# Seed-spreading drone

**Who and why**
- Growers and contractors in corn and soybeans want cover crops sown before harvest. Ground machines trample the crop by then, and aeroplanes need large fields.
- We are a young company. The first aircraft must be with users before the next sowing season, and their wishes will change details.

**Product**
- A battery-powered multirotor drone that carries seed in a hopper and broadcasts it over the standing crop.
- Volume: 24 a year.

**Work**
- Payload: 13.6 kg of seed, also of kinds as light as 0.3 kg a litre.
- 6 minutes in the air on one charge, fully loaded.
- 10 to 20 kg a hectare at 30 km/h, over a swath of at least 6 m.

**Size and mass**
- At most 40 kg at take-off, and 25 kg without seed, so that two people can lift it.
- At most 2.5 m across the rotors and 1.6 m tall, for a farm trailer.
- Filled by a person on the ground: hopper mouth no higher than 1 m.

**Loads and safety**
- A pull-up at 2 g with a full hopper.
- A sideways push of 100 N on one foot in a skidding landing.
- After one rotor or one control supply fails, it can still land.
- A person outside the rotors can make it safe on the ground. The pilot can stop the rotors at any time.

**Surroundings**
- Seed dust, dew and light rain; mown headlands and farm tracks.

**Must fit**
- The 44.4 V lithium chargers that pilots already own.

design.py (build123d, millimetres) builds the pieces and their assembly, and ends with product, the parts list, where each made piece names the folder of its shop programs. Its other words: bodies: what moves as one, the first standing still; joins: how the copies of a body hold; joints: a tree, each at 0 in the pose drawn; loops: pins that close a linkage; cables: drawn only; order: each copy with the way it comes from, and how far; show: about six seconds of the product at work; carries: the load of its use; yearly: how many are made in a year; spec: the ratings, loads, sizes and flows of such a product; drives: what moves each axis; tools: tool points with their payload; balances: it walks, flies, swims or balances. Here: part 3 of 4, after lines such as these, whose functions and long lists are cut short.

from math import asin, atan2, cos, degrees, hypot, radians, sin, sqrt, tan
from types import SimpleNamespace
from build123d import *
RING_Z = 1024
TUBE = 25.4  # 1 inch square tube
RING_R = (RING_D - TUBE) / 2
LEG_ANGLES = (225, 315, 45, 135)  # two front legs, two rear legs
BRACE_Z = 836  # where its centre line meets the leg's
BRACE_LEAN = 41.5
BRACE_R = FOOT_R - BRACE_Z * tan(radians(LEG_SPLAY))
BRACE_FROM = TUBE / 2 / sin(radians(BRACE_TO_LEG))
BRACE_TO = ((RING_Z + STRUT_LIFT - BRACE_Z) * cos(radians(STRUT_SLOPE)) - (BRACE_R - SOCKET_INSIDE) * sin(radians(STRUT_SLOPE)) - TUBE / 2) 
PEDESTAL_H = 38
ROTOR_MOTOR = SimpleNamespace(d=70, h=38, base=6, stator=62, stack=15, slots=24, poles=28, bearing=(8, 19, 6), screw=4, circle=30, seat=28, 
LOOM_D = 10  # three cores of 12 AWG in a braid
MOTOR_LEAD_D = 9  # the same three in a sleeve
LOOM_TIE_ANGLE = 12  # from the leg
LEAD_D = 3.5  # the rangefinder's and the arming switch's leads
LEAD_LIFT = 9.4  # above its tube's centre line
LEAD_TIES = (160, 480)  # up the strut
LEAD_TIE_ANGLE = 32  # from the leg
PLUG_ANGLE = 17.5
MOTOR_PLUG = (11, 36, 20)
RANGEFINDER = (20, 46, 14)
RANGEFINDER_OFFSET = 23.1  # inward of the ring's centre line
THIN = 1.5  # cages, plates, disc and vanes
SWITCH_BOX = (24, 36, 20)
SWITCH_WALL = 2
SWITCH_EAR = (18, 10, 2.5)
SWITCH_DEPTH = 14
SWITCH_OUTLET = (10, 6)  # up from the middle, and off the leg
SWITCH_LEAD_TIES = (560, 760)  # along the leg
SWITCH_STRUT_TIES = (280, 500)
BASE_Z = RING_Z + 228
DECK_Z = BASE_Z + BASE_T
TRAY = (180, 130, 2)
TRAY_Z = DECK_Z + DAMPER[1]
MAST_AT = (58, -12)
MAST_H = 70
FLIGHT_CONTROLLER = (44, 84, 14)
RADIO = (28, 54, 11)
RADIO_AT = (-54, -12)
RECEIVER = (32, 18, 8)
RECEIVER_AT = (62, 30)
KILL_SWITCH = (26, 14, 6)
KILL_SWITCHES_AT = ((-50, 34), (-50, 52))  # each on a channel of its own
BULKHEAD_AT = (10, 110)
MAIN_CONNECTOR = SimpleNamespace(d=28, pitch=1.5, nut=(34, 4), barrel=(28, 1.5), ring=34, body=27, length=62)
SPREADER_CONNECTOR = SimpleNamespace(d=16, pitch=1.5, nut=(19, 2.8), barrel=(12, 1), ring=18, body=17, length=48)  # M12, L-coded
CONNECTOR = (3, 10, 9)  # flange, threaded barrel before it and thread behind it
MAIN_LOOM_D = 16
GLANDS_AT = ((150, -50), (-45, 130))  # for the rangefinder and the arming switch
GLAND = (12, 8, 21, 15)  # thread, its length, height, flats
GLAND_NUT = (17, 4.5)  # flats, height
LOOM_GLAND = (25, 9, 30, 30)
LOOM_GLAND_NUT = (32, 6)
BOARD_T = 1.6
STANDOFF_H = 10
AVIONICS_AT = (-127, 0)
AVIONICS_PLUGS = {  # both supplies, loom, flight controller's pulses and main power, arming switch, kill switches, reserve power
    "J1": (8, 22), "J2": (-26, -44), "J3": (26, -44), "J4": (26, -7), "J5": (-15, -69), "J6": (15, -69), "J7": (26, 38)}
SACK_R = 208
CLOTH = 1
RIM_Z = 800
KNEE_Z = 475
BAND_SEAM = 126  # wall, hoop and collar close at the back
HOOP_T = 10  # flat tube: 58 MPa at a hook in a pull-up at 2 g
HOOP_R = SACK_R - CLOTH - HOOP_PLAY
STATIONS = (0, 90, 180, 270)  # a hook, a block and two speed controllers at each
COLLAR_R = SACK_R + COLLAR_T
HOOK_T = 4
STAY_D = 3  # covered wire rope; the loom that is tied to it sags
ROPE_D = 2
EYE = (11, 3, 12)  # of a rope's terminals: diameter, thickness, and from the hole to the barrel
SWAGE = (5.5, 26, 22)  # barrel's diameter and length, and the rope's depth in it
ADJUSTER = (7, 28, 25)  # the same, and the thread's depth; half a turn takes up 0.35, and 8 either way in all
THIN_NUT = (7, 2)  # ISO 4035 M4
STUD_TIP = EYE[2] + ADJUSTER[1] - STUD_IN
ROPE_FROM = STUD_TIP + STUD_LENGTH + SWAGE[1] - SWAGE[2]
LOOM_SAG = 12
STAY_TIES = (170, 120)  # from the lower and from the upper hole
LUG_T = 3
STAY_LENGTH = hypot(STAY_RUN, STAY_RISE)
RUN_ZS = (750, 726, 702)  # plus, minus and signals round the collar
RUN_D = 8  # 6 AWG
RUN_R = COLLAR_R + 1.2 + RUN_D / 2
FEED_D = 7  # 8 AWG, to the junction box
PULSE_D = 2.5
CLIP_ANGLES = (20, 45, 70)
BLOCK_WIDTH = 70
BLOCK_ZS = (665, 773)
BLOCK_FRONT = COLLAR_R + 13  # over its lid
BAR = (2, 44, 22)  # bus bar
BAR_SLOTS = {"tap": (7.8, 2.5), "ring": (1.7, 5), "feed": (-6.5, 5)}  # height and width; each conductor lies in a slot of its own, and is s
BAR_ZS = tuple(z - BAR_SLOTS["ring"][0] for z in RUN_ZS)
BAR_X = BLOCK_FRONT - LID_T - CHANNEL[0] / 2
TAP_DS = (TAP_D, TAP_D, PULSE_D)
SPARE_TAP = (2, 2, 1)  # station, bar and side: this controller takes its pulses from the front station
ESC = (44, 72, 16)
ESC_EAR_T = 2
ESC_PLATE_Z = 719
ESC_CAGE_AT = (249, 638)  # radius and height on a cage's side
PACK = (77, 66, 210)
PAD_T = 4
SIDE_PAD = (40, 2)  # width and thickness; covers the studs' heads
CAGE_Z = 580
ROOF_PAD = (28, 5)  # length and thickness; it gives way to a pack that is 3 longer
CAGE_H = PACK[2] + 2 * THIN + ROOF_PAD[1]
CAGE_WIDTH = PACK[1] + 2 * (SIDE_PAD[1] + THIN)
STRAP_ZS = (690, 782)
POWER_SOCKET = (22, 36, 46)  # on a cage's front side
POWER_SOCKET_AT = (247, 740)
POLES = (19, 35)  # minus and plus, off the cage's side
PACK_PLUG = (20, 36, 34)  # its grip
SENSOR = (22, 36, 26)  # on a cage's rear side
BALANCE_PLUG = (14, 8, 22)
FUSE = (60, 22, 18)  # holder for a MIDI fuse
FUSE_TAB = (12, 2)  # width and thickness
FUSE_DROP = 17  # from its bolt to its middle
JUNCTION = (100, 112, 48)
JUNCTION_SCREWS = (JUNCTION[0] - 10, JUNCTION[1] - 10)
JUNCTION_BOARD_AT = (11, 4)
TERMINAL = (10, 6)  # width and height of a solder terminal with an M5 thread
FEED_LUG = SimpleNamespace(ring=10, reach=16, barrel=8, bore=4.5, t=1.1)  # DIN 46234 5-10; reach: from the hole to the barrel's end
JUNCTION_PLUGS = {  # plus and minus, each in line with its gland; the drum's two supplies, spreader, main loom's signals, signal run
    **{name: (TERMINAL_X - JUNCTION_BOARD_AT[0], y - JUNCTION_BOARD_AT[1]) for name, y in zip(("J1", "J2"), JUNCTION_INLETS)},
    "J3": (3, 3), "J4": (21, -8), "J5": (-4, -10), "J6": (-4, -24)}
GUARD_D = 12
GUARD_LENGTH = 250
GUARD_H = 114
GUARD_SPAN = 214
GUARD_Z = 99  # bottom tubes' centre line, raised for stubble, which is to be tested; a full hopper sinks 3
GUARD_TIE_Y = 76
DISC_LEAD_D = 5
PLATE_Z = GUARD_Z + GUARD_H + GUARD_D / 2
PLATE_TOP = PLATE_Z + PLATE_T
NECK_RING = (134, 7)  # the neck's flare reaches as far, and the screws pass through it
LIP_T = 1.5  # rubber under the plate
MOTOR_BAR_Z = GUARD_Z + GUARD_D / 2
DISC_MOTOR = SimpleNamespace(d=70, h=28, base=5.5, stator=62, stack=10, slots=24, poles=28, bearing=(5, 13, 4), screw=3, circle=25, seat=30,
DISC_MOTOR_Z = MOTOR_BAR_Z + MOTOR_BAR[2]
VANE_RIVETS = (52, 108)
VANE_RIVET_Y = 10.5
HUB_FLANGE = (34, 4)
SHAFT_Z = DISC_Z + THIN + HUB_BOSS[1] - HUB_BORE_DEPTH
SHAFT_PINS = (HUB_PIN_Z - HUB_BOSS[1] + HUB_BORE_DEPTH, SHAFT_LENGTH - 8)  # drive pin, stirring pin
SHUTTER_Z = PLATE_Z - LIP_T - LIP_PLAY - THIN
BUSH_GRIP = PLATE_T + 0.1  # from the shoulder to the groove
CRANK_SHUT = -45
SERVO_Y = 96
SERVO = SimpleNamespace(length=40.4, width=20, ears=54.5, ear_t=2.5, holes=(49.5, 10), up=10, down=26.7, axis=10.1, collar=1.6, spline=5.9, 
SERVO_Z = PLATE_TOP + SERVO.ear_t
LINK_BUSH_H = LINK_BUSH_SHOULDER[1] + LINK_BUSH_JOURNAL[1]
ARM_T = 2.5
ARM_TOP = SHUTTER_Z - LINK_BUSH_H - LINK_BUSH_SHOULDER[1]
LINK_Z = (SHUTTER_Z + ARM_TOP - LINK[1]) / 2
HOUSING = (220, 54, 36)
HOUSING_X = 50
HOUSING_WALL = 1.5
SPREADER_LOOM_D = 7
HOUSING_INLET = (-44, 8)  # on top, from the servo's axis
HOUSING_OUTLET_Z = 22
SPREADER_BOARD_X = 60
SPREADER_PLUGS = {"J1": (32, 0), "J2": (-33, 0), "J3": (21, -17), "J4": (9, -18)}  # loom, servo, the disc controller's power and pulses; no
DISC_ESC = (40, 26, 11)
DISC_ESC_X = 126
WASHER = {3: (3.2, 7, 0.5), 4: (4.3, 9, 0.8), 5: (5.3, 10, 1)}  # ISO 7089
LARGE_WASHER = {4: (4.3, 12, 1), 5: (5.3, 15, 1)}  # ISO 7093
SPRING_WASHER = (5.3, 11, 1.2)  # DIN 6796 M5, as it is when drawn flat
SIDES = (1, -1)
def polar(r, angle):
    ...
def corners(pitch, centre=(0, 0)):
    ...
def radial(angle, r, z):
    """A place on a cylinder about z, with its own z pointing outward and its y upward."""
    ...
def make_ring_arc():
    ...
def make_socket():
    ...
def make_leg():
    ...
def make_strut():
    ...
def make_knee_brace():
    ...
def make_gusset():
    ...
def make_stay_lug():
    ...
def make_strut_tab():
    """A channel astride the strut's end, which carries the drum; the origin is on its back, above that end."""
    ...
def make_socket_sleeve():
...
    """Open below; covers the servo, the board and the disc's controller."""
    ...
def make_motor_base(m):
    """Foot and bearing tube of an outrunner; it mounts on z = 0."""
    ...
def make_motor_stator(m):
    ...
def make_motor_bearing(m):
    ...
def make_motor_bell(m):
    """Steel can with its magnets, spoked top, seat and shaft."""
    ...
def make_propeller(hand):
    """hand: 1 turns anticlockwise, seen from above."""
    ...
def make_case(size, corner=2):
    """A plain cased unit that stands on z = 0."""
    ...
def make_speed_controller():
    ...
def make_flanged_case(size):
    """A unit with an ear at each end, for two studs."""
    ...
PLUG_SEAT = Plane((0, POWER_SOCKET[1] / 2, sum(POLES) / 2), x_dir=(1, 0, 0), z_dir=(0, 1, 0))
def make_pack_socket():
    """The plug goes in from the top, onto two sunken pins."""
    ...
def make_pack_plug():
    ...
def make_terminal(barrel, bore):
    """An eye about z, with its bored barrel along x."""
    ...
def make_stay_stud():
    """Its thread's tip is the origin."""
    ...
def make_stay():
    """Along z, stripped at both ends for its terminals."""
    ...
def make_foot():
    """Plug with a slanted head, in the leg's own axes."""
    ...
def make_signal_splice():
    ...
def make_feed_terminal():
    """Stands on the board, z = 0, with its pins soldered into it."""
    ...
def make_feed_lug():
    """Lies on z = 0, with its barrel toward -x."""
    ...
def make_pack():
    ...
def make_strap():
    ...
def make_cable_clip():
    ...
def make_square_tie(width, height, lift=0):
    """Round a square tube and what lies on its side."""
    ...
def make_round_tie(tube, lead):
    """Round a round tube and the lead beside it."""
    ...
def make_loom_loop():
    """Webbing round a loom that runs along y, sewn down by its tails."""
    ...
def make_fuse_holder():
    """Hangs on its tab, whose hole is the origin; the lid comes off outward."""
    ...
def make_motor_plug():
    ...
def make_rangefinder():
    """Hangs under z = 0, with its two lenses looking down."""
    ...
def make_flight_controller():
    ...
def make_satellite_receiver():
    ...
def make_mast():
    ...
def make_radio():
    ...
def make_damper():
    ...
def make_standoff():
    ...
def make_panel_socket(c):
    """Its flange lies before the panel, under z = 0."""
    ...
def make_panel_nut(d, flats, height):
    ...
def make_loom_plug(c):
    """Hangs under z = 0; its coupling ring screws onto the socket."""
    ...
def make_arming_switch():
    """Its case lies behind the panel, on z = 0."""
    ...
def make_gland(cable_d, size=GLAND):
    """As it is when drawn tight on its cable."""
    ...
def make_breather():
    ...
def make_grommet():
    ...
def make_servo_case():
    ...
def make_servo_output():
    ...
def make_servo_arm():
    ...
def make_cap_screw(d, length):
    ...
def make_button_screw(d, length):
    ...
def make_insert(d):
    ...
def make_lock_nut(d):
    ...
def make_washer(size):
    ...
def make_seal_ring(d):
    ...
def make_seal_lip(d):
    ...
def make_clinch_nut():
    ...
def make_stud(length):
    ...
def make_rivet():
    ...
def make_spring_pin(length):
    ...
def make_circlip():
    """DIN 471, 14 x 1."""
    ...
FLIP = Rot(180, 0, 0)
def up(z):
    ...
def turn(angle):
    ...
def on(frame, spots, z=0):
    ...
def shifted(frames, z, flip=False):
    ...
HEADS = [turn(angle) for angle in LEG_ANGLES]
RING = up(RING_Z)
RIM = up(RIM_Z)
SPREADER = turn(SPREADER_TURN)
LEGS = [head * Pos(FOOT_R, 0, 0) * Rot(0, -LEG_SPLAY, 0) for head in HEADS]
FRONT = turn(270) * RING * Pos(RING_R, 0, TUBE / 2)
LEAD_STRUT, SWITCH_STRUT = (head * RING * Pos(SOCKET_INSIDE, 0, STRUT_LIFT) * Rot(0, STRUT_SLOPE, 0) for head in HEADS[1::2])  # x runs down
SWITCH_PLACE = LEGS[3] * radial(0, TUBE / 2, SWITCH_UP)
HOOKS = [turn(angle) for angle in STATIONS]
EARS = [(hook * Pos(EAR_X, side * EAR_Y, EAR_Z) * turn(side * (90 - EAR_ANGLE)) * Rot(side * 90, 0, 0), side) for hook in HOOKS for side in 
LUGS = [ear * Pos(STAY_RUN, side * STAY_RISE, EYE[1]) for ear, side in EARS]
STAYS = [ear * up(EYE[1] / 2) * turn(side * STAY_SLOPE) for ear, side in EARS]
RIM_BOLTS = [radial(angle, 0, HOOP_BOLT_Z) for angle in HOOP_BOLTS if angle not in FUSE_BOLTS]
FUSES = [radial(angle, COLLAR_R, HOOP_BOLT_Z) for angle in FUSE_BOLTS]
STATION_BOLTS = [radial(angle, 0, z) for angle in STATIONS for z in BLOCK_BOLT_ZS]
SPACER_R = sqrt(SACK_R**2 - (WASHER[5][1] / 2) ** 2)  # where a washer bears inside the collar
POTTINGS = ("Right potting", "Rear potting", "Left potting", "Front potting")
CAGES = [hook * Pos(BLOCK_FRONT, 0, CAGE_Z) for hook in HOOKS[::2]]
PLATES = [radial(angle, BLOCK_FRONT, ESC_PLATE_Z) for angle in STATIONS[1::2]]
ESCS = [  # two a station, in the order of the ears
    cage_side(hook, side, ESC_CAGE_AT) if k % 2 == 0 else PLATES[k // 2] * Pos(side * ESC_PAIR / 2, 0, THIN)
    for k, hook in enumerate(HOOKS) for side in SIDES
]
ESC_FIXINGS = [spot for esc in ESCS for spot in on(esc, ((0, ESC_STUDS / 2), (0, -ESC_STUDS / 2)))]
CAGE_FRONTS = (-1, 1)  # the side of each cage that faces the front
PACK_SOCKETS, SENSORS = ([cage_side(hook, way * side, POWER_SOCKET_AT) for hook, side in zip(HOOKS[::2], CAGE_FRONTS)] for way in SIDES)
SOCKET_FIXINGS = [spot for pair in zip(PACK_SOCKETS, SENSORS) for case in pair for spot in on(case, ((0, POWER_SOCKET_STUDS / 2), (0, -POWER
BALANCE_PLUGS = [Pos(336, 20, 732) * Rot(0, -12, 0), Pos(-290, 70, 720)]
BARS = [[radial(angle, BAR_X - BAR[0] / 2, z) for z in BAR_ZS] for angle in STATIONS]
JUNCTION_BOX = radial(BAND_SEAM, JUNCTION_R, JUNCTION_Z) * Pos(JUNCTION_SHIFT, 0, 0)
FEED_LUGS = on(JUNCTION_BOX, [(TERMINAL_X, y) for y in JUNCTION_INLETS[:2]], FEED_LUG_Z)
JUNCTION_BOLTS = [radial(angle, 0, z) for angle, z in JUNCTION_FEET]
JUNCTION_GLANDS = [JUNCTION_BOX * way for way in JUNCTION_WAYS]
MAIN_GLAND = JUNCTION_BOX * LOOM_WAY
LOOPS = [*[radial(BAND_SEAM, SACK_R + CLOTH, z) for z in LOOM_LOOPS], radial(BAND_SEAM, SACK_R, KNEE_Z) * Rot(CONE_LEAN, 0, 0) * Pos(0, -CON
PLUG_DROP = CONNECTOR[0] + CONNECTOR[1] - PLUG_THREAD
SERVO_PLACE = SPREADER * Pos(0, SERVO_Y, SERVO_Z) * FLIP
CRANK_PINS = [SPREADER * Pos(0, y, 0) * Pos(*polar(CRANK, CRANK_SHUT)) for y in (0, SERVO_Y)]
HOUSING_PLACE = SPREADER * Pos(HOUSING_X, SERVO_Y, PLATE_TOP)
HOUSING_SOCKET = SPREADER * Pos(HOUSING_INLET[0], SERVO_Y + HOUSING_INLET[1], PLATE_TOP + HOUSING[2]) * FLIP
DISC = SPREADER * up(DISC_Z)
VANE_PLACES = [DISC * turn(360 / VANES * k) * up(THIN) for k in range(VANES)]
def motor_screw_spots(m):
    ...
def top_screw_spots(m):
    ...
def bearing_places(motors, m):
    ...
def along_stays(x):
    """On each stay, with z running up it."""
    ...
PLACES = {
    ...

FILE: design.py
    "Sack neck": [SPREADER * up(PLATE_TOP)],
    "Collar": [RIM],
    "Rim bolt": shifted(RIM_BOLTS, COLLAR_R),
    "Rim nut": shifted(RIM_BOLTS + shifted(FUSES, -COLLAR_R), HOOP_R - HOOP_T - 0.03, True),
    "Fuse holder": FUSES,
    "Fuse bolt": shifted(FUSES, FUSE_TAB[1]),
    "Stay": along_stays(ROPE_FROM),
    "Stay eye": [stay * Pos(STAY_LENGTH, 0, 0) * turn(180) for stay in STAYS],
    "Stay stud": along_stays(STUD_TIP),
    "Stay adjuster": STAYS,
    "Adjuster nut": along_stays(EYE[2] + ADJUSTER[1]),
    "Stay tie": [stay * Pos(along, 0, 0) * turn(side * 90) for stay, (_, side) in zip(STAYS, EARS) for along in (STAY_TIES[0], STAY_LENGTH - STAY_TIES[1])],
    "Stay bolt": shifted([ear for ear, _ in EARS], EYE[1]) + shifted(LUGS, LUG_T),
    "Stay nut": shifted([ear for ear, _ in EARS], -HOOK_T, True) + shifted(LUGS, -EYE[1], True),
    "Station block": shifted(HOOKS, RIM_Z),
    "Bus bar": [bar for station in BARS for bar in station[:2]],
    "Signal splice": [station[2] for station in BARS],
    "Station lid": [radial(angle, BLOCK_FRONT, ESC_PLATE_Z) for angle in STATIONS],
    **{name: [radial(angle, BAR_X, BAR_ZS[1])] for name, angle in zip(POTTINGS, STATIONS)},
    "Station sleeve": shifted(STATION_BOLTS, BLOCK_FRONT, True),
    "Station bolt": shifted(STATION_BOLTS, BLOCK_FRONT + THIN),
    "Station spacer": shifted(STATION_BOLTS, SPACER_R, True),
    "Station washer": shifted(STATION_BOLTS, SPACER_R - WASHER[5][2], True),
    "Station nut": shifted(STATION_BOLTS, SPACER_R - WASHER[5][2] - LARGE_WASHER[5][2], True),
    "Controller plate": PLATES,
    "Battery cage": CAGES,
    "Pack pad": [cage * radial(0, THIN, 0) for cage in CAGES],
    "Side pad": [cage * Pos(THIN + PAD_T + SIDE_PAD[0] / 2 + 1, 0, 0) * radial(side * 90, PACK[1] / 2, CAGE_H / 2) for cage in CAGES for side in SIDES],
    "Roof pad": [cage * Pos(THIN + PAD_T + ROOF_PAD[0] / 2 + 1, 0, THIN + PACK[2]) for cage in CAGES],
    "Battery pack": [cage * Pos(THIN + PAD_T, 0, THIN) for cage in CAGES],
    "Pack strap": [cage * up(z - CAGE_Z) for cage in CAGES for z in STRAP_ZS],
    "Speed controller": ESCS,
    "Pack socket": PACK_SOCKETS,
    "Current sensor": SENSORS,
    "Pack plug": [socket * PLUG_SEAT.location for socket in PACK_SOCKETS],
    "Balance plug": BALANCE_PLUGS,
    "Stud": shifted(ESC_FIXINGS + SOCKET_FIXINGS, -THIN),
    "Stud nut": shifted(ESC_FIXINGS + SOCKET_FIXINGS, ESC_EAR_T),
    "Cable clip": [radial(station + step, COLLAR_R, z) for station in STATIONS for step in CLIP_ANGLES for z in RUN_ZS],
    "Junction box": [JUNCTION_BOX],
    "Junction insert": shifted(JUNCTION_BOLTS, COLLAR_R, True),
    "Junction washer": shifted(JUNCTION_BOLTS, SACK_R - CLOTH - 0.02, True),
    "Junction bolt": shifted(JUNCTION_BOLTS, SACK_R - CLOTH - 0.02 - LARGE_WASHER[4][2], True),
    "Junction board": [JUNCTION_BOX * Pos(*JUNCTION_BOARD_AT, JUNCTION_BOARD_Z)],
    "Feed terminal": shifted(FEED_LUGS, -TERMINAL[1]),
    "Feed lug": FEED_LUGS,
    "Terminal washer": shifted(FEED_LUGS, FEED_LUG.t),
    "Terminal screw": shifted(FEED_LUGS, FEED_LUG.t + SPRING_WASHER[2]),
    "Junction lid": [JUNCTION_BOX * up(JUNCTION[2])],
    "Box insert": on(JUNCTION_BOX, JUNCTION_BOARD_SPOTS, JUNCTION_BOARD_Z) + on(JUNCTION_BOX, corners(JUNCTION_SCREWS), JUNCTION[2]),
    "Box screw": on(JUNCTION_BOX, JUNCTION_BOARD_SPOTS, JUNCTION_BOARD_Z + BOARD_T) + on(JUNCTION_BOX, corners(JUNCTION_SCREWS), JUNCTION[2] + HOUSING_WALL),
    "Junction gland": JUNCTION_GLANDS,
    "Loom gland": [MAIN_GLAND],
    "Loom gland nut": shifted([MAIN_GLAND], -HOUSING_WALL, True),
    "Neck ring": [SPREADER * up(PLATE_TOP + CLOTH)],
    "Neck washer": on(SPREADER, NECK_SCREW_SPOTS, PLATE_TOP + CLOTH + NECK_RING[1]),
    "Neck screw": on(SPREADER, NECK_SCREW_SPOTS, PLATE_TOP + CLOTH + NECK_RING[1] + WASHER[4][2]),
    "Neck clinch nut": shifted(on(SPREADER, NECK_SCREW_SPOTS), PLATE_Z, True),
    "Spreader plate": [SPREADER * up(PLATE_Z)],
    "Guard loop": on(SPREADER, [(side * GUARD_SPAN / 2, 0) for side in SIDES], GUARD_Z),
    "Guard bolt": on(SPREADER, GUARD_TOP_SPOTS, PLATE_TOP),
    "Bar bolt": shifted(on(SPREADER, GUARD_BAR_SPOTS), GUARD_Z - GUARD_D / 2, True),

    "Bar washer": on(SPREADER, GUARD_BAR_SPOTS, DISC_MOTOR_Z),
    "Guard tie": [SPREADER * Pos(GUARD_SPAN / 2, GUARD_TIE_Y, GUARD_Z) * Rot(0, 90, 0), SPREADER * Pos(GUARD_SPAN / 2, GUARD_LENGTH / 2, GUARD_Z + GUARD_H / 2) * Rot(90, 180, 0)],
    "Guard nut": shifted(on(SPREADER, GUARD_TOP_SPOTS), PLATE_Z - GUARD_D, True) + on(SPREADER, GUARD_BAR_SPOTS, DISC_MOTOR_Z + WASHER[4][2]),
    "Motor bar": [SPREADER * up(MOTOR_BAR_Z)],
    "Disc motor base": [SPREADER * up(DISC_MOTOR_Z)],
    "Disc motor stator": [SPREADER * up(DISC_MOTOR_Z)],
    "Disc motor bearing": bearing_places([SPREADER * up(DISC_MOTOR_Z)], DISC_MOTOR),
    "Disc motor bell": [SPREADER * up(DISC_MOTOR_Z)],
    "Disc motor screw": shifted(on(SPREADER, motor_screw_spots(DISC_MOTOR)), MOTOR_BAR_Z, True),
    "Disc": [DISC],
    "Vane": VANE_PLACES,
    "Vane rivet": [spot for vane in VANE_PLACES for spot in on(vane, [(r, -VANE_RIVET_Y) for r in VANE_RIVETS], THIN)],
    "Disc hub": [DISC * up(THIN)],
    "Hub screw": on(DISC, top_screw_spots(DISC_MOTOR), THIN + HUB_FLANGE[1]),
    "Agitator shaft": [SPREADER * up(SHAFT_Z)],
    "Drive pin": [SPREADER * radial(0, 0, SHAFT_Z + SHAFT_PINS[0])],
    "Stirring pin": [SPREADER * radial(0, 0, SHAFT_Z + SHAFT_PINS[1])],
    "Gate bush": [SPREADER * up(PLATE_Z - BUSH_SHOULDER)],
    "Gate lip": [SPREADER * up(PLATE_Z - LIP_T)],
    "Circlip": [SPREADER * up(PLATE_Z + BUSH_GRIP)],
    "Shutter": [SPREADER * up(SHUTTER_Z)],
    "Shutter stud": [CRANK_PINS[0] * up(SHUTTER_Z + THIN) * FLIP],
    "Link bush": [CRANK_PINS[0] * up(SHUTTER_Z) * FLIP, CRANK_PINS[1] * up(ARM_TOP)],
    "Link washer": [CRANK_PINS[0] * up(SHUTTER_Z - LINK_BUSH_H) * FLIP, CRANK_PINS[1] * up(ARM_TOP + LINK_BUSH_H)],
    "Link nut": [CRANK_PINS[0] * up(SHUTTER_Z - LINK_BUSH_H - WASHER[3][2]) * FLIP, CRANK_PINS[1] * up(ARM_TOP - ARM_T) * FLIP],
    "Link screw": [CRANK_PINS[1] * up(ARM_TOP + LINK_BUSH_H + WASHER[3][2])],
    "Gate link": [CRANK_PINS[0] * up(LINK_Z)],
    "Servo case": [SERVO_PLACE],
    "Servo output": [SERVO_PLACE],
    "Servo arm": [SERVO_PLACE * turn(-CRANK_SHUT)],
    "Arm screw": [SERVO_PLACE * up(SERVO_Z - ARM_TOP + ARM_T)],
    "Servo washer": on(SPREADER, SERVO_SCREW_SPOTS, SERVO_Z),
    "Servo screw": on(SPREADER, SERVO_SCREW_SPOTS, SERVO_Z + WASHER[3][2]),
    "Servo nut": shifted(on(SPREADER, SERVO_SCREW_SPOTS), PLATE_Z, True),
    "Spreader board": on(SPREADER, [(SPREADER_BOARD_X, SERVO_Y)], PLATE_TOP + STANDOFF_H),
    "Disc controller": on(SPREADER, [(DISC_ESC_X, SERVO_Y)], PLATE_TOP),
    "Spreader housing": [HOUSING_PLACE],
    "Spreader socket": [HOUSING_SOCKET],
    "Spreader socket nut": [HOUSING_SOCKET * up(HOUSING_WALL)],
    "Spreader plug": [HOUSING_SOCKET * up(-PLUG_DROP)],
    "Housing grommet": [HOUSING_PLACE * radial(0, HOUSING[0] / 2, HOUSING_OUTLET_Z)],
    "Housing insert": shifted(on(SPREADER, HOUSING_SCREW_SPOTS), PLATE_TOP, True),
    "Housing screw": shifted(on(SPREADER, HOUSING_SCREW_SPOTS), PLATE_Z, True),
}


def copies(name, piece):
    return [place * piece for place in PLACES[name]]


if __name__ == "__main__":
    assembly = Compound(children=[
        *copies("Front arc", make_ring_arc()),  # Front arc
        *copies("Ring arc", make_ring_arc()),  # Ring arc
        *copies("Front socket", make_socket()),  # Front socket
        *copies("Rear socket", make_socket()),  # Rear socket
        *copies("Front leg", make_leg()),  # Front leg
        *copies("Rear leg", make_leg()),  # Rear leg
        *copies("Front strut", make_strut()),  # Front strut
        *copies("Rear strut", make_strut()),  # Rear strut
        *copies("Front knee brace", make_knee_brace()),  # Front knee brace
        *copies("Rear knee brace", make_knee_brace()),  # Rear knee brace
        *copies("Front gusset", make_gusset()),  # Front gusset
        *copies("Rear gusset", make_gusset()),  # Rear gusset
        *copies("Front stay lug", make_stay_lug()),  # Front stay lug
        *copies("Rear stay lug", make_stay_lug()),  # Rear stay lug
        *copies("Front strut tab", make_strut_tab()),  # Front strut tab
        *copies("Rear strut tab", make_strut_tab()),  # Rear strut tab
        *copies("Foot", make_foot()),  # Foot
        *copies("Socket sleeve", make_socket_sleeve()),  # Socket sleeve
        *copies("Socket bolt", make_button_screw(5, 40)),  # Socket bolt
        *copies("Socket nut", make_lock_nut(5)),  # Socket nut
        *copies("Pedestal", make_pedestal()),  # Pedestal
        *copies("Pedestal washer", make_washer(LARGE_WASHER[4])),  # Pedestal washer
        *copies("Pedestal bolt", make_button_screw(4, 40)),  # Pedestal bolt
        *copies("Pedestal nut", make_lock_nut(4)),  # Pedestal nut
        *copies("Motor base", make_motor_base(ROTOR_MOTOR)),  # Motor base
        *copies("Motor stator", make_motor_stator(ROTOR_MOTOR)),  # Motor stator
        *copies("Motor bearing", make_motor_bearing(ROTOR_MOTOR)),  # Motor bearing
        *copies("Motor bell", make_motor_bell(ROTOR_MOTOR)),  # Motor bell
        *copies("Motor sleeve", make_motor_sleeve()),  # Motor sleeve
        *copies("Motor screw", make_cap_screw(4, 12)),  # Motor screw
        *copies("Anticlockwise propeller", make_propeller(1)),  # Anticlockwise propeller
        *copies("Clockwise propeller", make_propeller(-1)),  # Clockwise propeller
        *copies("Propeller plate", make_propeller_plate()),  # Propeller plate
        *copies("Propeller screw", make_cap_screw(3, 16)),  # Propeller screw
        *copies("Motor plug", make_motor_plug()),  # Motor plug
        *copies("Plug tie", make_square_tie(MOTOR_PLUG[0], MOTOR_PLUG[2])),  # Plug tie
        *copies("Loom tie", make_square_tie(LOOM_D, LOOM_D)),  # Loom tie
        *copies("Lead tie", make_square_tie(LEAD_D, LEAD_D, LEAD_LIFT)),  # Lead tie
        *copies("Switch box", make_switch_box()),  # Switch box
        *copies("Switch tie", make_square_tie(SWITCH_EAR[2] - 0.18, SWITCH_EAR[0])),  # Switch tie
        *copies("Rangefinder plate", make_rangefinder_plate()),  # Rangefinder plate
        *copies("Rangefinder", make_rangefinder()),  # Rangefinder
        *copies("Rangefinder screw", make_button_screw(3, 6)),  # Rangefinder screw
        *copies("Rangefinder bolt", make_button_screw(5, 35)),  # Rangefinder bolt
        *copies("Rangefinder nut", make_lock_nut(5)),  # Rangefinder nut
        *copies("Drum base", make_drum_base()),  # Drum base
        *copies("Drum seal", make_drum_seal()),  # Drum seal
        *copies("Drum washer", make_washer(WASHER[5])),  # Drum washer
        *copies("Drum bolt seal ring", make_seal_ring(5)),  # Drum bolt seal ring
        *copies("Drum bolt seal lip", make_seal_lip(5)),  # Drum bolt seal lip
        *copies("Drum bolt", make_button_screw(5, 16)),  # Drum bolt
        *copies("Drum nut", make_lock_nut(5)),  # Drum nut
        *copies("Drum cover", make_drum_cover()),  # Drum cover
        *copies("Cover ring", make_cover_ring()),  # Cover ring
        *copies("Cover insert", make_insert(4)),  # Cover insert
        *copies("Cover screw", make_button_screw(4, 8)),  # Cover screw
        *copies("Damper", make_damper()),  # Damper
        *copies("Damper screw seal ring", make_seal_ring(4)),  # Damper screw seal ring
        *copies("Damper screw seal lip", make_seal_lip(4)),  # Damper screw seal lip
        *copies("Damper screw", make_button_screw(4, 8)),  # Damper screw
        *copies("Tray", make_tray()),  # Tray
        *copies("Tray screw", make_button_screw(4, 6)),  # Tray screw
        *copies("Mast screw", make_button_screw(4, 8)),  # Mast screw
        *copies("Flight controller", make_flight_controller()),  # Flight controller
        *copies("Mast", make_mast()),  # Mast
        *copies("Satellite receiver", make_satellite_receiver()),  # Satellite receiver
        *copies("Telemetry radio", make_radio()),  # Telemetry radio
        *copies("Control receiver", make_case(RECEIVER)),  # Control receiver
        *copies("Kill switch", make_case(KILL_SWITCH)),  # Kill switch
        *copies("Avionics board", make_avionics_board()),  # Avionics board
        *copies("Standoff", make_standoff()),  # Standoff
        *copies("Board screw", make_button_screw(3, 6)),  # Board screw
        *copies("Base screw seal ring", make_seal_ring(3)),  # Base screw seal ring
        *copies("Base screw seal lip", make_seal_lip(3)),  # Base screw seal lip
        *copies("Base screw", make_button_screw(3, 8)),  # Base screw
        *copies("Standoff screw", make_button_screw(3, 6)),  # Standoff screw
        *copies("Bulkhead socket", make_panel_socket(MAIN_CONNECTOR)),  # Bulkhead socket
        *copies("Bulkhead nut", make_panel_nut(MAIN_CONNECTOR.d, *MAIN_CONNECTOR.nut)),  # Bulkhead nut
        *copies("Loom plug", make_loom_plug(MAIN_CONNECTOR)),  # Loom plug
        *copies("Arming switch", make_arming_switch()),  # Arming switch
        *copies("Switch nut", make_panel_nut(6, 8, 2)),  # Switch nut
        *copies("Drum gland", make_gland(LEAD_D)),  # Drum gland
        *copies("Breather", make_breather()),  # Breather
        *copies("Gland nut", make_panel_nut(GLAND[0], *GLAND_NUT)),  # Gland nut
        *copies("Hoop", make_hoop()),  # Hoop
        *copies("Hook", make_hook()),  # Hook
        *copies("Sack wall", make_sack_wall()),  # Sack wall
        *copies("Seam tape", make_seam_tape()),  # Seam tape
        *copies("Loom loop", make_loom_loop()),  # Loom loop
        *copies("Sack cone", make_sack_cone()),  # Sack cone
        *copies("Sack neck", make_sack_neck()),  # Sack neck
        *copies("Collar", make_collar()),  # Collar
        *copies("Rim bolt", make_button_screw(4, 20)),  # Rim bolt
        *copies("Rim nut", make_lock_nut(4)),  # Rim nut
        *copies("Fuse holder", make_fuse_holder()),  # Fuse holder
        *copies("Fuse bolt", make_button_screw(4, 22)),  # Fuse bolt
        *copies("Stay", make_stay()),  # Stay
        *copies("Stay eye", make_terminal(SWAGE, ROPE_D)),  # Stay eye
        *copies("Stay stud", make_stay_stud()),  # Stay stud
        *copies("Stay adjuster", make_terminal(ADJUSTER, 4)),  # Stay adjuster
        *copies("Adjuster nut", make_panel_nut(4, *THIN_NUT)),  # Adjuster nut
        *copies("Stay tie", make_round_tie(STAY_D, LOOM_D)),  # Stay tie
        *copies("Stay bolt", make_button_screw(4, 14)),  # Stay bolt
        *copies("Stay nut", make_lock_nut(4)),  # Stay nut
        *copies("Station block", make_station_block()),  # Station block
        *copies("Bus bar", make_bus_bar()),  # Bus bar
        *copies("Signal splice", make_signal_splice()),  # Signal splice
        *copies("Station lid", make_station_lid()),  # Station lid
        *copies("Right potting", make_potting(0)),  # Right potting
        *copies("Rear potting", make_potting(1)),  # Rear potting
        *copies("Left potting", make_potting(2)),  # Left potting
        *copies("Front potting", make_potting(3)),  # Front potting
        *copies("Station sleeve", make_station_sleeve()),  # Station sleeve
        *copies("Station bolt", make_button_screw(5, 25)),  # Station bolt
        *copies("Station spacer", make_washer(WASHER[5])),  # Station spacer
        *copies("Station washer", make_washer(LARGE_WASHER[5])),  # Station washer
        *copies("Station nut", make_lock_nut(5)),  # Station nut
        *copies("Controller plate", make_controller_plate()),  # Controller plate
        *copies("Battery cage", make_battery_cage()),  # Battery cage
        *copies("Pack pad", make_pack_pad()),  # Pack pad
        *copies("Side pad", make_side_pad()),  # Side pad
        *copies("Roof pad", make_roof_pad()),  # Roof pad
        *copies("Battery pack", make_pack()),  # Battery pack
        *copies("Pack strap", make_strap()),  # Pack strap
        *copies("Speed controller", make_speed_controller()),  # Speed controller
        *copies("Pack socket", make_pack_socket()),  # Pack socket
        *copies("Current sensor", make_flanged_case(SENSOR)),  # Current sensor
        *copies("Pack plug", make_pack_plug()),  # Pack plug
        *copies("Balance plug", make_case(BALANCE_PLUG)),  # Balance plug
        *copies("Stud", make_stud(10)),  # Stud
        *copies("Stud nut", make_lock_nut(3)),  # Stud nut
        *copies("Cable clip", make_cable_clip()),  # Cable clip
        *copies("Junction box", make_junction_box()),  # Junction box
        *copies("Junction insert", make_insert(4)),  # Junction insert
        *copies("Junction washer", make_washer(LARGE_WASHER[4])),  # Junction washer
        *copies("Junction bolt", make_button_screw(4, 8)),  # Junction bolt
        *copies("Junction board", make_junction_board()),  # Junction board
        *copies("Feed terminal", make_feed_terminal()),  # Feed terminal
        *copies("Feed lug", make_feed_lug()),  # Feed lug
        *copies("Terminal washer", make_washer(SPRING_WASHER)),  # Terminal washer
        *copies("Terminal screw", make_button_screw(5, 8)),  # Terminal screw
        *copies("Junction lid", make_junction_lid()),  # Junction lid
        *copies("Box insert", make_insert(3)),  # Box insert
        *copies("Box screw", make_button_screw(3, 6)),  # Box screw
        *copies("Junction gland", make_gland(FEED_D)),  # Junction gland
        *copies("Loom gland", make_gland(MAIN_LOOM_D, LOOM_GLAND)),  # Loom gland
        *copies("Loom gland nut", make_panel_nut(LOOM_GLAND[0], *LOOM_GLAND_NUT)),  # Loom gland nut
        *copies("Neck ring", make_neck_ring()),  # Neck ring
        *copies("Neck washer", make_washer(WASHER[4])),  # Neck washer
        *copies("Neck screw", make_button_screw(4, 14)),  # Neck screw
        *copies("Neck clinch nut", make_clinch_nut()),  # Neck clinch nut
        *copies("Spreader plate", make_spreader_plate()),  # Spreader plate
        *copies("Guard loop", make_guard_loop()),  # Guard loop
        *copies("Guard bolt", make_button_screw(4, 20)),  # Guard bolt
        *copies("Bar bolt", make_button_screw(4, 22)),  # Bar bolt
        *copies("Bar washer", make_washer(WASHER[4])),  # Bar washer
        *copies("Guard tie", make_round_tie(GUARD_D, DISC_LEAD_D)),  # Guard tie
        *copies("Guard nut", make_lock_nut(4)),  # Guard nut
        *copies("Motor bar", make_motor_bar()),  # Motor bar
        *copies("Disc motor base", make_motor_base(DISC_MOTOR)),  # Disc motor base
        *copies("Disc motor stator", make_motor_stator(DISC_MOTOR)),  # Disc motor stator
        *copies("Disc motor bearing", make_motor_bearing(DISC_MOTOR)),  # Disc motor bearing
        *copies("Disc motor bell", make_motor_bell(DISC_MOTOR)),  # Disc motor bell
        *copies("Disc motor screw", make_button_screw(3, 8)),  # Disc motor screw
        *copies("Disc", make_disc()),  # Disc
        *copies("Vane", make_vane()),  # Vane
        *copies("Vane rivet", make_rivet()),  # Vane rivet
        *copies("Disc hub", make_disc_hub()),  # Disc hub
        *copies("Hub screw", make_cap_screw(3, 10)),  # Hub screw
        *copies("Agitator shaft", make_agitator_shaft()),  # Agitator shaft
        *copies("Drive pin", make_spring_pin(14)),  # Drive pin
        *copies("Stirring pin", make_spring_pin(30)),  # Stirring pin
        *copies("Gate bush", make_gate_bush()),  # Gate bush
        *copies("Gate lip", make_gate_lip()),  # Gate lip
        *copies("Circlip", make_circlip()),  # Circlip
        *copies("Shutter", make_shutter()),  # Shutter
        *copies("Shutter stud", make_stud(12)),  # Shutter stud
        *copies("Link bush", make_link_bush()),  # Link bush
        *copies("Link washer", make_washer(WASHER[3])),  # Link washer
        *copies("Link nut", make_lock_nut(3)),  # Link nut
        *copies("Link screw", make_button_screw(3, 14)),  # Link screw
        *copies("Gate link", make_gate_link()),  # Gate link
        *copies("Servo case", make_servo_case()),  # Servo case
        *copies("Servo output", make_servo_output()),  # Servo output
        *copies("Servo arm", make_servo_arm()),  # Servo arm
        *copies("Arm screw", make_button_screw(3, 6)),  # Arm screw
        *copies("Servo washer", make_washer(WASHER[3])),  # Servo washer
        *copies("Servo screw", make_button_screw(3, 10)),  # Servo screw
        *copies("Servo nut", make_lock_nut(3)),  # Servo nut
        *copies("Spreader board", make_spreader_board()),  # Spreader board
        *copies("Disc controller", make_case(DISC_ESC)),  # Disc controller
        *copies("Spreader housing", make_spreader_housing()),  # Spreader housing
        *copies("Spreader socket", make_panel_socket(SPREADER_CONNECTOR)),  # Spreader socket
        *copies("Spreader socket nut", make_panel_nut(SPREADER_CONNECTOR.d, *SPREADER_CONNECTOR.nut)),  # Spreader socket nut
        *copies("Spreader plug", make_loom_plug(SPREADER_CONNECTOR)),  # Spreader plug
        *copies("Housing grommet", make_grommet()),  # Housing grommet
        *copies("Housing insert", make_insert(3)),  # Housing insert
        *copies("Housing screw", make_button_screw(3, 8)),  # Housing screw
    ])


# ---------------------------------------------------------------- cables


def spot(frame, at, way):
    """A point of a cable and its heading, both given in a frame."""
    here = (frame * Pos(*at)).position
    heading = ((frame * Pos(*at) * Pos(*way)).position - here).normalized()
    return ["frame", [round(v, 2) for v in here], [round(v, 3) for v in heading]]


def route(frame, *rows, side=1):
    """Points (x, y, z, heading); side -1 mirrors them in y."""
    return [spot(frame, (x, side * y, z), (way[0], side * way[1], way[2])) for x, y, z, way in rows]


def round_about(r, z, angles):
    sense = 1 if angles[-1] > angles[0] else -1
    return [spot(turn(angle), (r, 0, z), (0, sense, 0)) for angle in angles]


def cable(d, colour, through):
    return {"d": d, "finish": f"{colour} rubber", "through": through}


def jumper(d, colour, start, end, rise):
    """An arch between two sockets that look upward."""
    a, b = Vector(start), Vector(end)
    return cable(d, colour, route(Pos(), (*a, RISE), (*((a + b) / 2 + (0, 0, rise)), tuple(b - a)), (*b, FALL)))


RISE, FALL, AHEAD, BACK, OUTWARD, INWARD = (0, 0, 1), (0, 0, -1), (0, 1, 0), (0, -1, 0), (1, 0, 0), (-1, 0, 0)
TAP_LEADS = tuple(zip(TAP_DS, ("red", "black", "black")))
SUPPLY_CORES = (("red", -3.75), ("black", -1.25), ("black", 1.25), ("red", 3.75))  # the drum's two supplies, across their plugs
SPREADER_CORES = (("red", 8), ("black", 4), ("red", 0), ("black", -4), ("black", -8))  # disc, minus, gate and two pulses
ESC_TOP = ESC[1] / 2
ESC_FOOT = ESC_PLATE_Z - ESC_TOP
PACK_TOP = CAGE_Z + THIN + PACK[2]
LOOM_R = RING_R - TUBE / 2 - LOOM_D / 2 - 0.4
PLUG_END = degrees(MOTOR_PLUG[1] / 2 / LOOM_R)
BOARD_PLUG_H = STANDOFF_H + BOARD_T + 6


def from_bar(hook, row, slot, *rows, side=1):
    """A lead from its slot in a station's bar, out of the block and on through the rows."""
    z = BAR_ZS[row] + BAR_SLOTS[slot][0]
    return route(hook, (BAR_X, BAR[1] / 2, z, AHEAD), (BAR_X, BLOCK_WIDTH / 2, z, AHEAD), *rows, side=side)


def backward(points):
    return [[body, at, [0 - v for v in heading]] for body, at, heading in points[::-1]]


def ring_cables():
    """The three runs round the collar, and each controller's leads."""
    cables = [
        cable(RUN_D, "black", from_bar(hook, row, "ring") + round_about(RUN_R, z, [station + step for step in CLIP_ANGLES]) + backward(from_bar(hook * turn(90), row, "ring", side=-1)))
        for hook, station in zip(HOOKS, STATIONS) for row, z in enumerate(RUN_ZS)]
    for k, (_, side) in enumerate(EARS):
        hook, on_cage = HOOKS[k // 2], k // 2 % 2 == 0
        for row, (d, colour) in enumerate(TAP_LEADS):
            z = BAR_ZS[row] + BAR_SLOTS["tap"][0]
            if (k // 2, row, side) == SPARE_TAP:
                slack = [spot(turn(angle), (SACK_R + 5, 0, height), (0, 1, rise)) for angle, height, rise in ((203, 612, -0.1), (222, 606, 0), (240, 608, 0.1), (252, 650, 2.5))]
                through = route(hook, (ESC_CAGE_AT[0] - ESC[0] / 2, 45, 616, INWARD)) + slack + backward(from_bar(HOOKS[3], row, "feed", side=-1))
            elif on_cage:
                through = from_bar(hook, row, "tap", ((229, 226, 225)[row], (62, 68, 54)[row], z - 20 + 3 * row, FALL), (240 - 4.5 * row, 45, ESC_CAGE_AT[1] + ESC_TOP, FALL), side=side)
            else:  # they hang beside the controller, and come up into its lower end
                x, beside, end = (238, 233, 229)[row], (61, 55, 54)[row], (19, 13, 19)[row]
                loop = ((x, beside, ESC_FOOT, FALL), (x, (beside + end) / 2, ESC_FOOT - (beside - end) / 2, BACK), (x, end, ESC_FOOT, RISE))
                turn_down = ((x - 5, 72, z - 11, (0.9, 0.3, -1)), (x - 4, 63, z - 6, (1.3, 0.4, -1)), (x - 4, 57, z - 3, (0.9, 0.3, -0.8)))[row]
                through = from_bar(hook, row, "tap", turn_down, *loop, side=side)
            cables.append(cable(d, colour, through))
    return cables


def pack_cables():
    """Minus runs from the socket to its bar, and plus over the block, through the sensor and the fuse."""
    cables, wall, (x, z) = [], CAGE_WIDTH / 2, POWER_SOCKET_AT
    inner, over, plug_top = x - POWER_SOCKET[0] / 2, BLOCK_ZS[1] + RUN_D / 2 + 0.5, z + POWER_SOCKET[1] / 2 + PACK_PLUG[2]
    for hook, front, fuse in zip(HOOKS[::2], CAGE_FRONTS, FUSES):
        fuse_in, fuse_out = (spot(fuse, (front * FUSE[0] / 2, step - FUSE_DROP, height), (-front, 0, 0)) for step, height in ((5, 13), (-5, 5)))
        cables += [
            *[cable(RUN_D, colour, route(hook, (288, y, PACK_TOP, RISE), (269, (y + wall + pole) / 2, plug_top + 30, (-1, 1.2, 0)), (x, wall + pole, plug_top, FALL), side=front)) for colour, y, pole in zip(("black", "red"), (6, 20), POLES)],
            cable(RUN_D, "black", from_bar(hook, 1, "feed", (inner, wall + POLES[0], z - 12, OUTWARD), side=front)),
            cable(RUN_D, "red", route(hook, (inner, wall + POLES[1], z + 8, INWARD), (BAR_X, 34, over, BACK), (BAR_X, -34, over, BACK), (inner, -wall - 0.7 * SENSOR[2], z + 12, OUTWARD), side=front)),
            cable(RUN_D, "red", route(hook, (x, wall + SENSOR[2], z + 8, AHEAD), (212, 106, 770, (-0.7, 0.7, 0.2)), side=-front) + [fuse_in]),
            cable(RUN_D, "red", from_bar(hook, 0, "feed", (215, 62, 742, (-0.15, 1, 0.05)), (202, 96, 757, (-0.55, 0.8, 0.4)), side=-front) + [fuse_out]),
            cable(PULSE_D, "black", from_bar(hook, 2, "feed", (225, 56, 708, (0.5, 0.2, 1)), (inner, wall + SENSOR[2] / 2, z - 12, OUTWARD), side=-front)),  # the sensor's three cores
        ]
    for plug, rows in zip(BALANCE_PLUGS, (((292, -10, PACK_TOP, (0.5, 0.2, 1)), (316, 8, PACK_TOP + 12, (1, 0.5, -0.5))), ((-292, 20, PACK_TOP, (0, 0.5, 1)), (-291, 58, PACK_TOP + 10, (0, 1, -0.5))))):
        cables.append(cable(3, "#b8b4a4", [*route(Pos(), *rows), spot(plug, (0, 0, BALANCE_PLUG[2]), FALL)]))
    return cables


def junction_cables():
    """The feeds run straight into their lugs; the looms lose their jackets inside the glands, and their cores arch over the board into the plugs."""
    plug = {name: Vector(*JUNCTION_BOARD_AT, JUNCTION_BOARD_Z + BOARD_T + 6) + at for name, at in JUNCTION_PLUGS.items()}
    cables = []
    for row, (gland, colour) in enumerate(zip(JUNCTION_GLANDS, ("red", "black", "black"))):
        z = BAR_ZS[row] + BAR_SLOTS["feed"][0]
        outside = from_bar(HOOKS[1], row, "feed", (219, 52, z - 3, (0.6, 1, -0.3)), (231, 68, z - 8, (0.5, 1, -0.3)))
        into_lug = [spot(FEED_LUGS[row], (-FEED_LUG.reach, 0, FEED_LUG_AXIS), OUTWARD)] if row < len(FEED_LUGS) else []
        cables.append(cable(FEED_D, colour, outside + route(gland, (0, 0, GLAND[2], FALL), (0, 0, -GLAND[1], FALL)) + into_lug))
    x, y, z = plug["J6"]
    cables.append(cable(4, "black", [spot(JUNCTION_GLANDS[2], (0, 0, -GLAND[1]), FALL), *route(JUNCTION_BOX, (x - 17, y, 35, (1, 0, -0.1)), (x, y, z, FALL))]))
    for colour, step in SUPPLY_CORES:
        x, y, z = plug["J3"] + (step, 0, 0)
        cables.append(cable(2, colour, [*route(JUNCTION_BOX, (x, y, z, RISE), (x - 14, y + 10, 39 + step, (-1, 0.6, 0))), spot(MAIN_GLAND, (3, -step, -LOOM_GLAND[1]), RISE)]))
    x, y, z = plug["J5"]
    cables.append(cable(4.5, "black", [*route(JUNCTION_BOX, (x, y, z, RISE), (x - 13, y + 12, 40, (-0.9, 1, 0.4))), spot(MAIN_GLAND, (-3, 0, -LOOM_GLAND[1]), RISE)]))
    for k, (colour, step) in enumerate(SPREADER_CORES):
        x, y, z = plug["J4"] + (step, 0, 0)
        cables.append(cable(2, colour, [*route(JUNCTION_BOX, (x, y, z, RISE), (x - 1, y - 16, 36, BACK)), spot(JUNCTION_GLANDS[3], (0.3 * step, (-1) ** k, -GLAND[1]), RISE)]))
    return cables


def rotor_cables():
    cables = []
    for k, ((_, side), stay, esc) in enumerate(zip(EARS, STAYS, ESCS)):
        station, on_cage = STATIONS[k // 2], k // 2 % 2 == 0
        leg, motor = station + 45 * side, station + 22.5 * side
        if on_cage:
            start = route(turn(station), (265, 44, ESC_CAGE_AT[1] + ESC_TOP, RISE), (268, 54, 735, (0, 0.3, 1)), (275, 84, 805, (0.25, 0.7, 1)), side=side)
        else:
            start = [spot(esc, (side * 13, ESC_TOP, 8), AHEAD)]
        tied_at = (STAY_D + LOOM_D) / 2
        rows = ((100, tied_at + 4), (STAY_TIES[0], tied_at), (0.55 * STAY_LENGTH, tied_at + LOOM_SAG), (STAY_LENGTH - STAY_TIES[1], tied_at))
        along = [spot(stay, (x, -side * sag, 0), OUTWARD) for x, sag in rows[on_cage:]]
        ring = round_about(LOOM_R, RING_Z, [leg - side * step for step in (10.5, LOOM_TIE_ANGLE + 1, PLUG_ANGLE - PLUG_END)])
        cables.append(cable(LOOM_D, "black", start + along + ring))
        first = spot(turn(leg - side * (PLUG_ANGLE + PLUG_END)), (LOOM_R, 0, RING_Z), (0, -side, 0))
        base = (-28, 0, TUBE / 2 + PEDESTAL_H, RISE)
        if motor % 360 < 180:  # the rear motors' spare lead hangs in a loop
            rows = ((-24, -20, -20, (0, 1, -1)), (-26, 26, -42, AHEAD), (-28, 56, -14, RISE), (-28, 24, 16, (0, -1, 0.4)), base)
        else:
            rows = ((-27, -20, 12, (-0.15, 1, 0.9)), base)
        cables.append(cable(MOTOR_LEAD_D, "black", [first, *route(turn(motor) * RING * Pos(RING_R, 0, 0), *rows, side=-side)]))
    return cables

def drum_cables():
    plug = {name: (AVIONICS_AT[0] + x, AVIONICS_AT[1] + y, DECK_Z + BOARD_PLUG_H) for name, (x, y) in AVIONICS_PLUGS.items()}
    tray, inlet = TRAY_Z + TRAY[2], BASE_Z + CONNECTOR[2]
    top, kill_top, receiver_top = tray + FLIGHT_CONTROLLER[2] - 2, tray + KILL_SWITCH[2], tray + RECEIVER[2]
    beside = (TUBE + LEAD_D) / 2 + 0.1
    range_gland, switch_gland = ([(*at, DECK_Z + GLAND[2], FALL), (*at, DECK_Z - GLAND[1], FALL)] for at in GLANDS_AT)
    return [
        cable(MAIN_LOOM_D, "black", [
            *route(MAIN_GLAND, (0, 0, -LOOM_GLAND[1], RISE), (0, 0, LOOM_GLAND[2], RISE)),
            *route(Pos(), (-95, 185, 870, (0.75, -0.4, 1)), (-16, 137, 972, (0.45, -0.35, 1)), (8, 113, 1090, (0.04, -0.06, 1)), (*BULKHEAD_AT, BASE_Z - PLUG_DROP - MAIN_CONNECTOR.length, RISE))]),
        *[jumper(2, colour, (BULKHEAD_AT[0] + step, BULKHEAD_AT[1] + 5, inlet), Vector(plug["J1"]) + (step, 0, 0), 55) for colour, step in SUPPLY_CORES],
        jumper(6, "black", (BULKHEAD_AT[0], BULKHEAD_AT[1] - 3, inlet), plug["J2"], 80),
        jumper(5, "black", plug["J3"], (-10, -3, top), 40),
        jumper(3, "black", plug["J4"], (-10, 6, top), 30),
        jumper(3, "black", plug["J7"], (-10, 18, top), 30),
        *[jumper(2.5, "black", Vector(plug["J6"]) + (1.5 * side, 0, 0), (x - 8, y, kill_top), 54 - 4 * side) for (x, y), side in zip(KILL_SWITCHES_AT, SIDES)],
        *[jumper(2.5, "black", (x + 8, y, kill_top), (RECEIVER_AT[0] - 6 * side, RECEIVER_AT[1] + 5, receiver_top), 38 - 3 * side) for (x, y), side in zip(KILL_SWITCHES_AT, SIDES)],
        jumper(2.5, "black", (RADIO_AT[0] + 6, RADIO_AT[1] - 4, tray + RADIO[2]), (-10, -18, top), 16),
        jumper(2.5, "black", (*RECEIVER_AT, receiver_top), (10, 30, top), 22),
        cable(3, "black", route(Pos(), (MAST_AT[0] - 16, MAST_AT[1], tray + MAST_H, FALL), (10, -6, top, FALL))),
        cable(LEAD_D, "black", [  # rangefinder, four cores
            *route(Pos(), (10, -30, top, RISE), (85, -48, top + 34, (1, -0.1, -0.2)), *range_gland),
            *route(LEAD_STRUT, (-560, beside + 2, 0, OUTWARD), *[(-along, beside, LEAD_LIFT, OUTWARD) for along in LEAD_TIES[::-1]], (-110, beside + 1, 0, OUTWARD), (-62, 0, -24, (0.5, -1, 0))),
            *round_about(RING_R - beside, RING_Z - LEAD_LIFT, [LEG_ANGLES[1] - step for step in (10.5, LOOM_TIE_ANGLE)]),
            *round_about(RING_R - beside, RING_Z - beside - 1, [LEG_ANGLES[1] - PLUG_ANGLE - side * PLUG_END for side in (-1, 1)]),
            *round_about(RING_R - beside, RING_Z - LEAD_LIFT, [LEG_ANGLES[1] - step for step in (22.5, 27, LEAD_TIE_ANGLE, 37)]),
            spot(FRONT, (-RANGEFINDER_OFFSET, RANGEFINDER[1] / 2, -6), BACK)]),
        cable(LEAD_D, "black", [  # arming switch
            *route(Pos(), (*plug["J5"], RISE), (-92, 30, top + 75, (0.4, 1, 0)), *switch_gland),
            *route(SWITCH_STRUT, (-560, -beside - 2, 0, OUTWARD), *[(-along, -beside, LEAD_LIFT, OUTWARD) for along in SWITCH_STRUT_TIES[::-1]]),
            *route(HEADS[3] * Pos(BRACE_R, 0, BRACE_Z) * Rot(0, -BRACE_LEAN, 0), *[(0, -beside, along, FALL) for along in (BRACE_TO - 20, BRACE_FROM + 40)]),
            *route(LEGS[3], *[(-LEAD_LIFT, -beside, along, FALL) for along in SWITCH_LEAD_TIES[::-1]]),
            *route(SWITCH_PLACE, (-26, 30, 0, (-0.1, -1, 0.3)), (-SWITCH_BOX[0] / 2, *SWITCH_OUTLET, OUTWARD), (0, 2, SWITCH_BOX[2] - SWITCH_WALL - SWITCH_DEPTH, (0.3, -1, 0)))]),
    ]


def spreader_cables():
    plug = {name: (SPREADER_BOARD_X + x, SERVO_Y + y, PLATE_TOP + BOARD_PLUG_H) for name, (x, y) in SPREADER_PLUGS.items()}
    inlet, roof, outlet_z = (HOUSING_INLET[0], SERVO_Y + HOUSING_INLET[1]), PLATE_TOP + HOUSING[2], PLATE_TOP + HOUSING_OUTLET_Z
    wall, esc_top, guard = HOUSING_X + HOUSING[0] / 2, PLATE_TOP + DISC_ESC[2], GUARD_SPAN / 2
    tied_at, in_loop = (GUARD_D + DISC_LEAD_D) / 2, (0, 0, CLOTH + SPREADER_LOOM_D / 2 + 0.3)
    return [
        cable(SPREADER_LOOM_D, "black", [
            *route(JUNCTION_GLANDS[3], (0, 0, -GLAND[1], RISE), (0, 0, GLAND[2], RISE)),
            *[spot(loop, in_loop, BACK) for loop in LOOPS[:2]], spot(turn(BAND_SEAM), (SACK_R + 4, 0, KNEE_Z - 4), (-0.4, 0, -1)), spot(LOOPS[2], in_loop, BACK),
            *route(turn(BAND_SEAM), (120, -26, 360, (-0.7, -0.6, -1))), spot(HOUSING_SOCKET, (0, 0, -PLUG_DROP - SPREADER_CONNECTOR.length), RISE)]),
        cable(5, "black", route(
            SPREADER, (*inlet, roof - CONNECTOR[2], FALL), (inlet[0] + 21, inlet[1] + 9, roof - 26, (1, 0.1, 0)), (inlet[0] + 70, inlet[1] + 9, roof - 6, OUTWARD), (plug["J1"][0] - 20, SERVO_Y + 4, roof - 6, (1, -0.2, 0)), (*plug["J1"], (0.5, 0, -1)))),
        cable(2.5, "red", route(SPREADER, (SERVO.axis, SERVO_Y, SERVO_Z + SERVO.down - 4, OUTWARD), (*plug["J2"], (1, 0, -1)))),
        *[cable(d, "black", route(SPREADER, (*plug[name], RISE), (102, SERVO_Y - 12 - step, roof - 6, (1, 0.2, 0)), (DISC_ESC_X - 8, SERVO_Y - 4 - step, esc_top, (0.5, 0, -1)))) for d, name, step in ((4, "J3", 0), (2.5, "J4", 5))],
        cable(DISC_LEAD_D, "black", route(
            SPREADER, (DISC_ESC_X + 6, SERVO_Y, esc_top, (1, 0, 1)), (wall - 4, SERVO_Y, outlet_z, OUTWARD), (wall + 3, SERVO_Y, outlet_z, OUTWARD), (wall + 19, SERVO_Y + 8, outlet_z - 19, (0, 0.4, -1)),
            (guard + 32, 124, PLATE_Z - 24, (-1, 0.3, -0.8)), (guard + tied_at, GUARD_LENGTH / 2, GUARD_Z + GUARD_H / 2, FALL), (guard + 7, 108, GUARD_Z + 15, (-0.15, -1, -0.9)),
            (guard, GUARD_TIE_Y, GUARD_Z + tied_at, BACK), (guard - 12, 48, GUARD_Z + 11, (-1, -1, 0)),
            (*polar(DISC_MOTOR.d / 2 - 1, 30), DISC_MOTOR_Z + 3, (*polar(-1, 20), 0)))),
    ]


# ---------------------------------------------------------------- joins and order of assembly


def every(name, numbers=None):
    return [f"{name}-{k + 1}" for k in (range(len(PLACES[name])) if numbers is None else numbers)]


def of_head(k, name, side=None):
    """A piece of leg head k; side picks one of a pair."""
    return f"{'Front' if k < 2 else 'Rear'} {name}-{k % 2 + 1 if side is None else 2 * (k % 2) + side + 1}"


def way_of(frame, way=RISE):
    return spot(frame, (0, 0, 0), way)[2]


def put(names, way=None, travel=None):
    names = [names] if isinstance(names, str) else names
    return {"put": names} if way is None else {"put": names, "from": list(way), "travel": travel}


def fit(name, travel, numbers=None, way=RISE):
    """Steps that bring copies in along their own axes; those that come the same way go together."""
    steps = {}
    for k in range(len(PLACES[name])) if numbers is None else numbers:
        steps.setdefault(tuple(way_of(PLACES[name][k], way)), []).append(f"{name}-{k + 1}")
    return [put(names, direction, travel) for direction, names in steps.items()]


def group(name, *steps):
    return {"group": name, "steps": [step for item in steps for step in (item if isinstance(item, list) else [item])]}


def sealed(screw, travel):
    """A screw's bonded seals, and then the screws."""
    return [put(every(f"{screw} seal ring") + every(f"{screw} seal lip"), way_of(PLACES[screw][0]), travel), *fit(screw, travel)]


def tied(names):
    return {"put": names, "in_place": "tied"}


def motor_parts(prefix, k):
    return [f"{prefix} base-{k + 1}", f"{prefix} stator-{k + 1}", f"{prefix} bearing-{2 * k + 1}", f"{prefix} bearing-{2 * k + 2}", f"{prefix} bell-{k + 1}"]


ARCS = ["Front arc-1", *every("Ring arc")]
MOTOR_ARCS = [ARCS[(k + 3) // 2 % 4] for k in range(8)]
PROPELLER_NAMES = [f"{'Clockwise' if k % 2 else 'Anticlockwise'} propeller-{k // 2 + 1}" for k in range(8)]
TRAY_UNITS = ["Flight controller-1", "Telemetry radio-1", "Control receiver-1", *every("Kill switch")]
STATION_BARS = [[*every("Bus bar", (2 * k, 2 * k + 1)), f"Signal splice-{k + 1}"] for k in range(4)]
STATION_SHEETS = ["Battery cage-1", "Controller plate-1", "Battery cage-2", "Controller plate-2"]
STATION_STUDS = [[*range(4 * k, 4 * k + 4), *(range(16 + 2 * k, 20 + 2 * k) if k % 2 == 0 else ())] for k in range(4)]
INSERT_HOSTS = {"Cover insert": "Cover ring-1", "Housing insert": "Spreader housing-1", "Junction insert": "Junction box-1", "Box insert": "Junction box-1"}

JOINS = [
    *[[of_head(k, a), of_head(k, b), "weld"] for k in range(4) for a, b in (("leg", "socket"), ("strut", "socket"), ("knee brace", "leg"), ("knee brace", "strut"), ("strut tab", "strut"))],  # TIG
    *[[of_head(k, a, side), of_head(k, b), "weld"] for k in range(4) for side in (0, 1) for a, b in (("gusset", "leg"), ("gusset", "socket"), ("stay lug", "socket"))],
    *[[hook, "Hoop-1", "weld"] for hook in every("Hook")],
    ["Sack cone-1", "Sack wall-1", "sew"],
    ["Sack neck-1", "Sack cone-1", "sew"],
    ["Seam tape-1", "Sack wall-1", "sew"],  # two rows on each side of the seam
    *[[loop, cloth, "sew"] for loop, cloth in zip(every("Loom loop"), ("Seam tape-1", "Seam tape-1", "Sack cone-1"))],
    *[[terminal, stay, "crimp"] for name in ("Stay eye", "Stay stud") for terminal, stay in zip(every(name), every("Stay"))],  # swaged
    *[[foot, of_head(k, "leg"), "press"] for k, foot in enumerate(every("Foot"))],
    *[[nut, "Spreader plate-1", "press"] for nut in every("Neck clinch nut")],  # clinched
    *[[stud, sheet, "press"] for sheet, studs in zip(STATION_SHEETS, STATION_STUDS) for stud in every("Stud", studs)],  # clinched
    ["Shutter stud-1", "Shutter-1", "press"],  # clinched, of the hardened kind for stainless sheet
    *[[insert, host, "press"] for name, host in INSERT_HOSTS.items() for insert in every(name)],  # knurled, and melted in
    ["Drive pin-1", "Disc hub-1", "press"],  # spring pins are 3.3 across when free
    ["Drive pin-1", "Agitator shaft-1", "press"],
    ["Stirring pin-1", "Agitator shaft-1", "press"],
    *[[plug, socket, "press"] for plug, socket in zip(every("Pack plug"), every("Pack socket"))],  # held by their sprung contacts, and pulled by hand
    ["Cover ring-1", "Drum cover-1", "glue"],  # gap-filling methacrylate, all round
    ["Drum seal-1", "Drum base-1", "glue"],  # self-adhesive
    *[[unit, "Tray-1", "glue"] for unit in TRAY_UNITS],  # foam tape
    ["Disc controller-1", "Spreader plate-1", "glue"],  # heat-conducting tape
    *[[part, "Collar-1", "glue"] for part in every("Cable clip")],  # foam tape
    *[[pad, cage, "glue"] for name in ("Pack pad", "Roof pad") for pad, cage in zip(every(name), every("Battery cage"))],
    *[[pad, f"Battery cage-{k // 2 + 1}", "glue"] for k, pad in enumerate(every("Side pad"))],
    *[[sleeve, f"Pedestal-{k // 4 + 1}", "glue"] for k, sleeve in enumerate(every("Motor sleeve"))],  # epoxy fills the play round the shanks; the screws clamp the deck between flanges and motor
    *[[f"{name}-1", f"Station {part}-{k + 1}", "glue"] for k, name in enumerate(POTTINGS) for part in ("block", "lid")],  # it bonds to both as it cures
    *[[terminal, "Junction board-1", "solder"] for terminal in every("Feed terminal")],
    ["Gate lip-1", "Spreader plate-1", "glue"],  # contact cement
    *[[f"{tie}-{k + 1}", MOTOR_ARCS[k], "tie"] for k in range(8) for tie in ("Plug tie", "Loom tie")],
    *[[tie, plug, "tie"] for tie, plug in zip(every("Plug tie"), every("Motor plug"))],
    *[[tie, f"Stay-{k // 2 + 1}", "tie"] for k, tie in enumerate(every("Stay tie"))],
    *[[tie, tube, "tie"] for tie, tube in zip(every("Lead tie"), (*2 * [of_head(1, "strut")], ARCS[0], *2 * [of_head(3, "leg")], *2 * [of_head(3, "strut")]))],
    *[[tie, part, "tie"] for tie in every("Switch tie") for part in (of_head(3, "leg"), "Switch box-1")],
    *[[tie, "Guard loop-1", "tie"] for tie in every("Guard tie")],
    *[[f"Pack strap-{k + 1}", f"Battery cage-{k // 2 + 1}", "tie"] for k in range(4)],  # hook and loop
    ["Circlip-1", "Gate bush-1", "snap"],
    ["Housing grommet-1", "Spreader housing-1", "snap"],
]
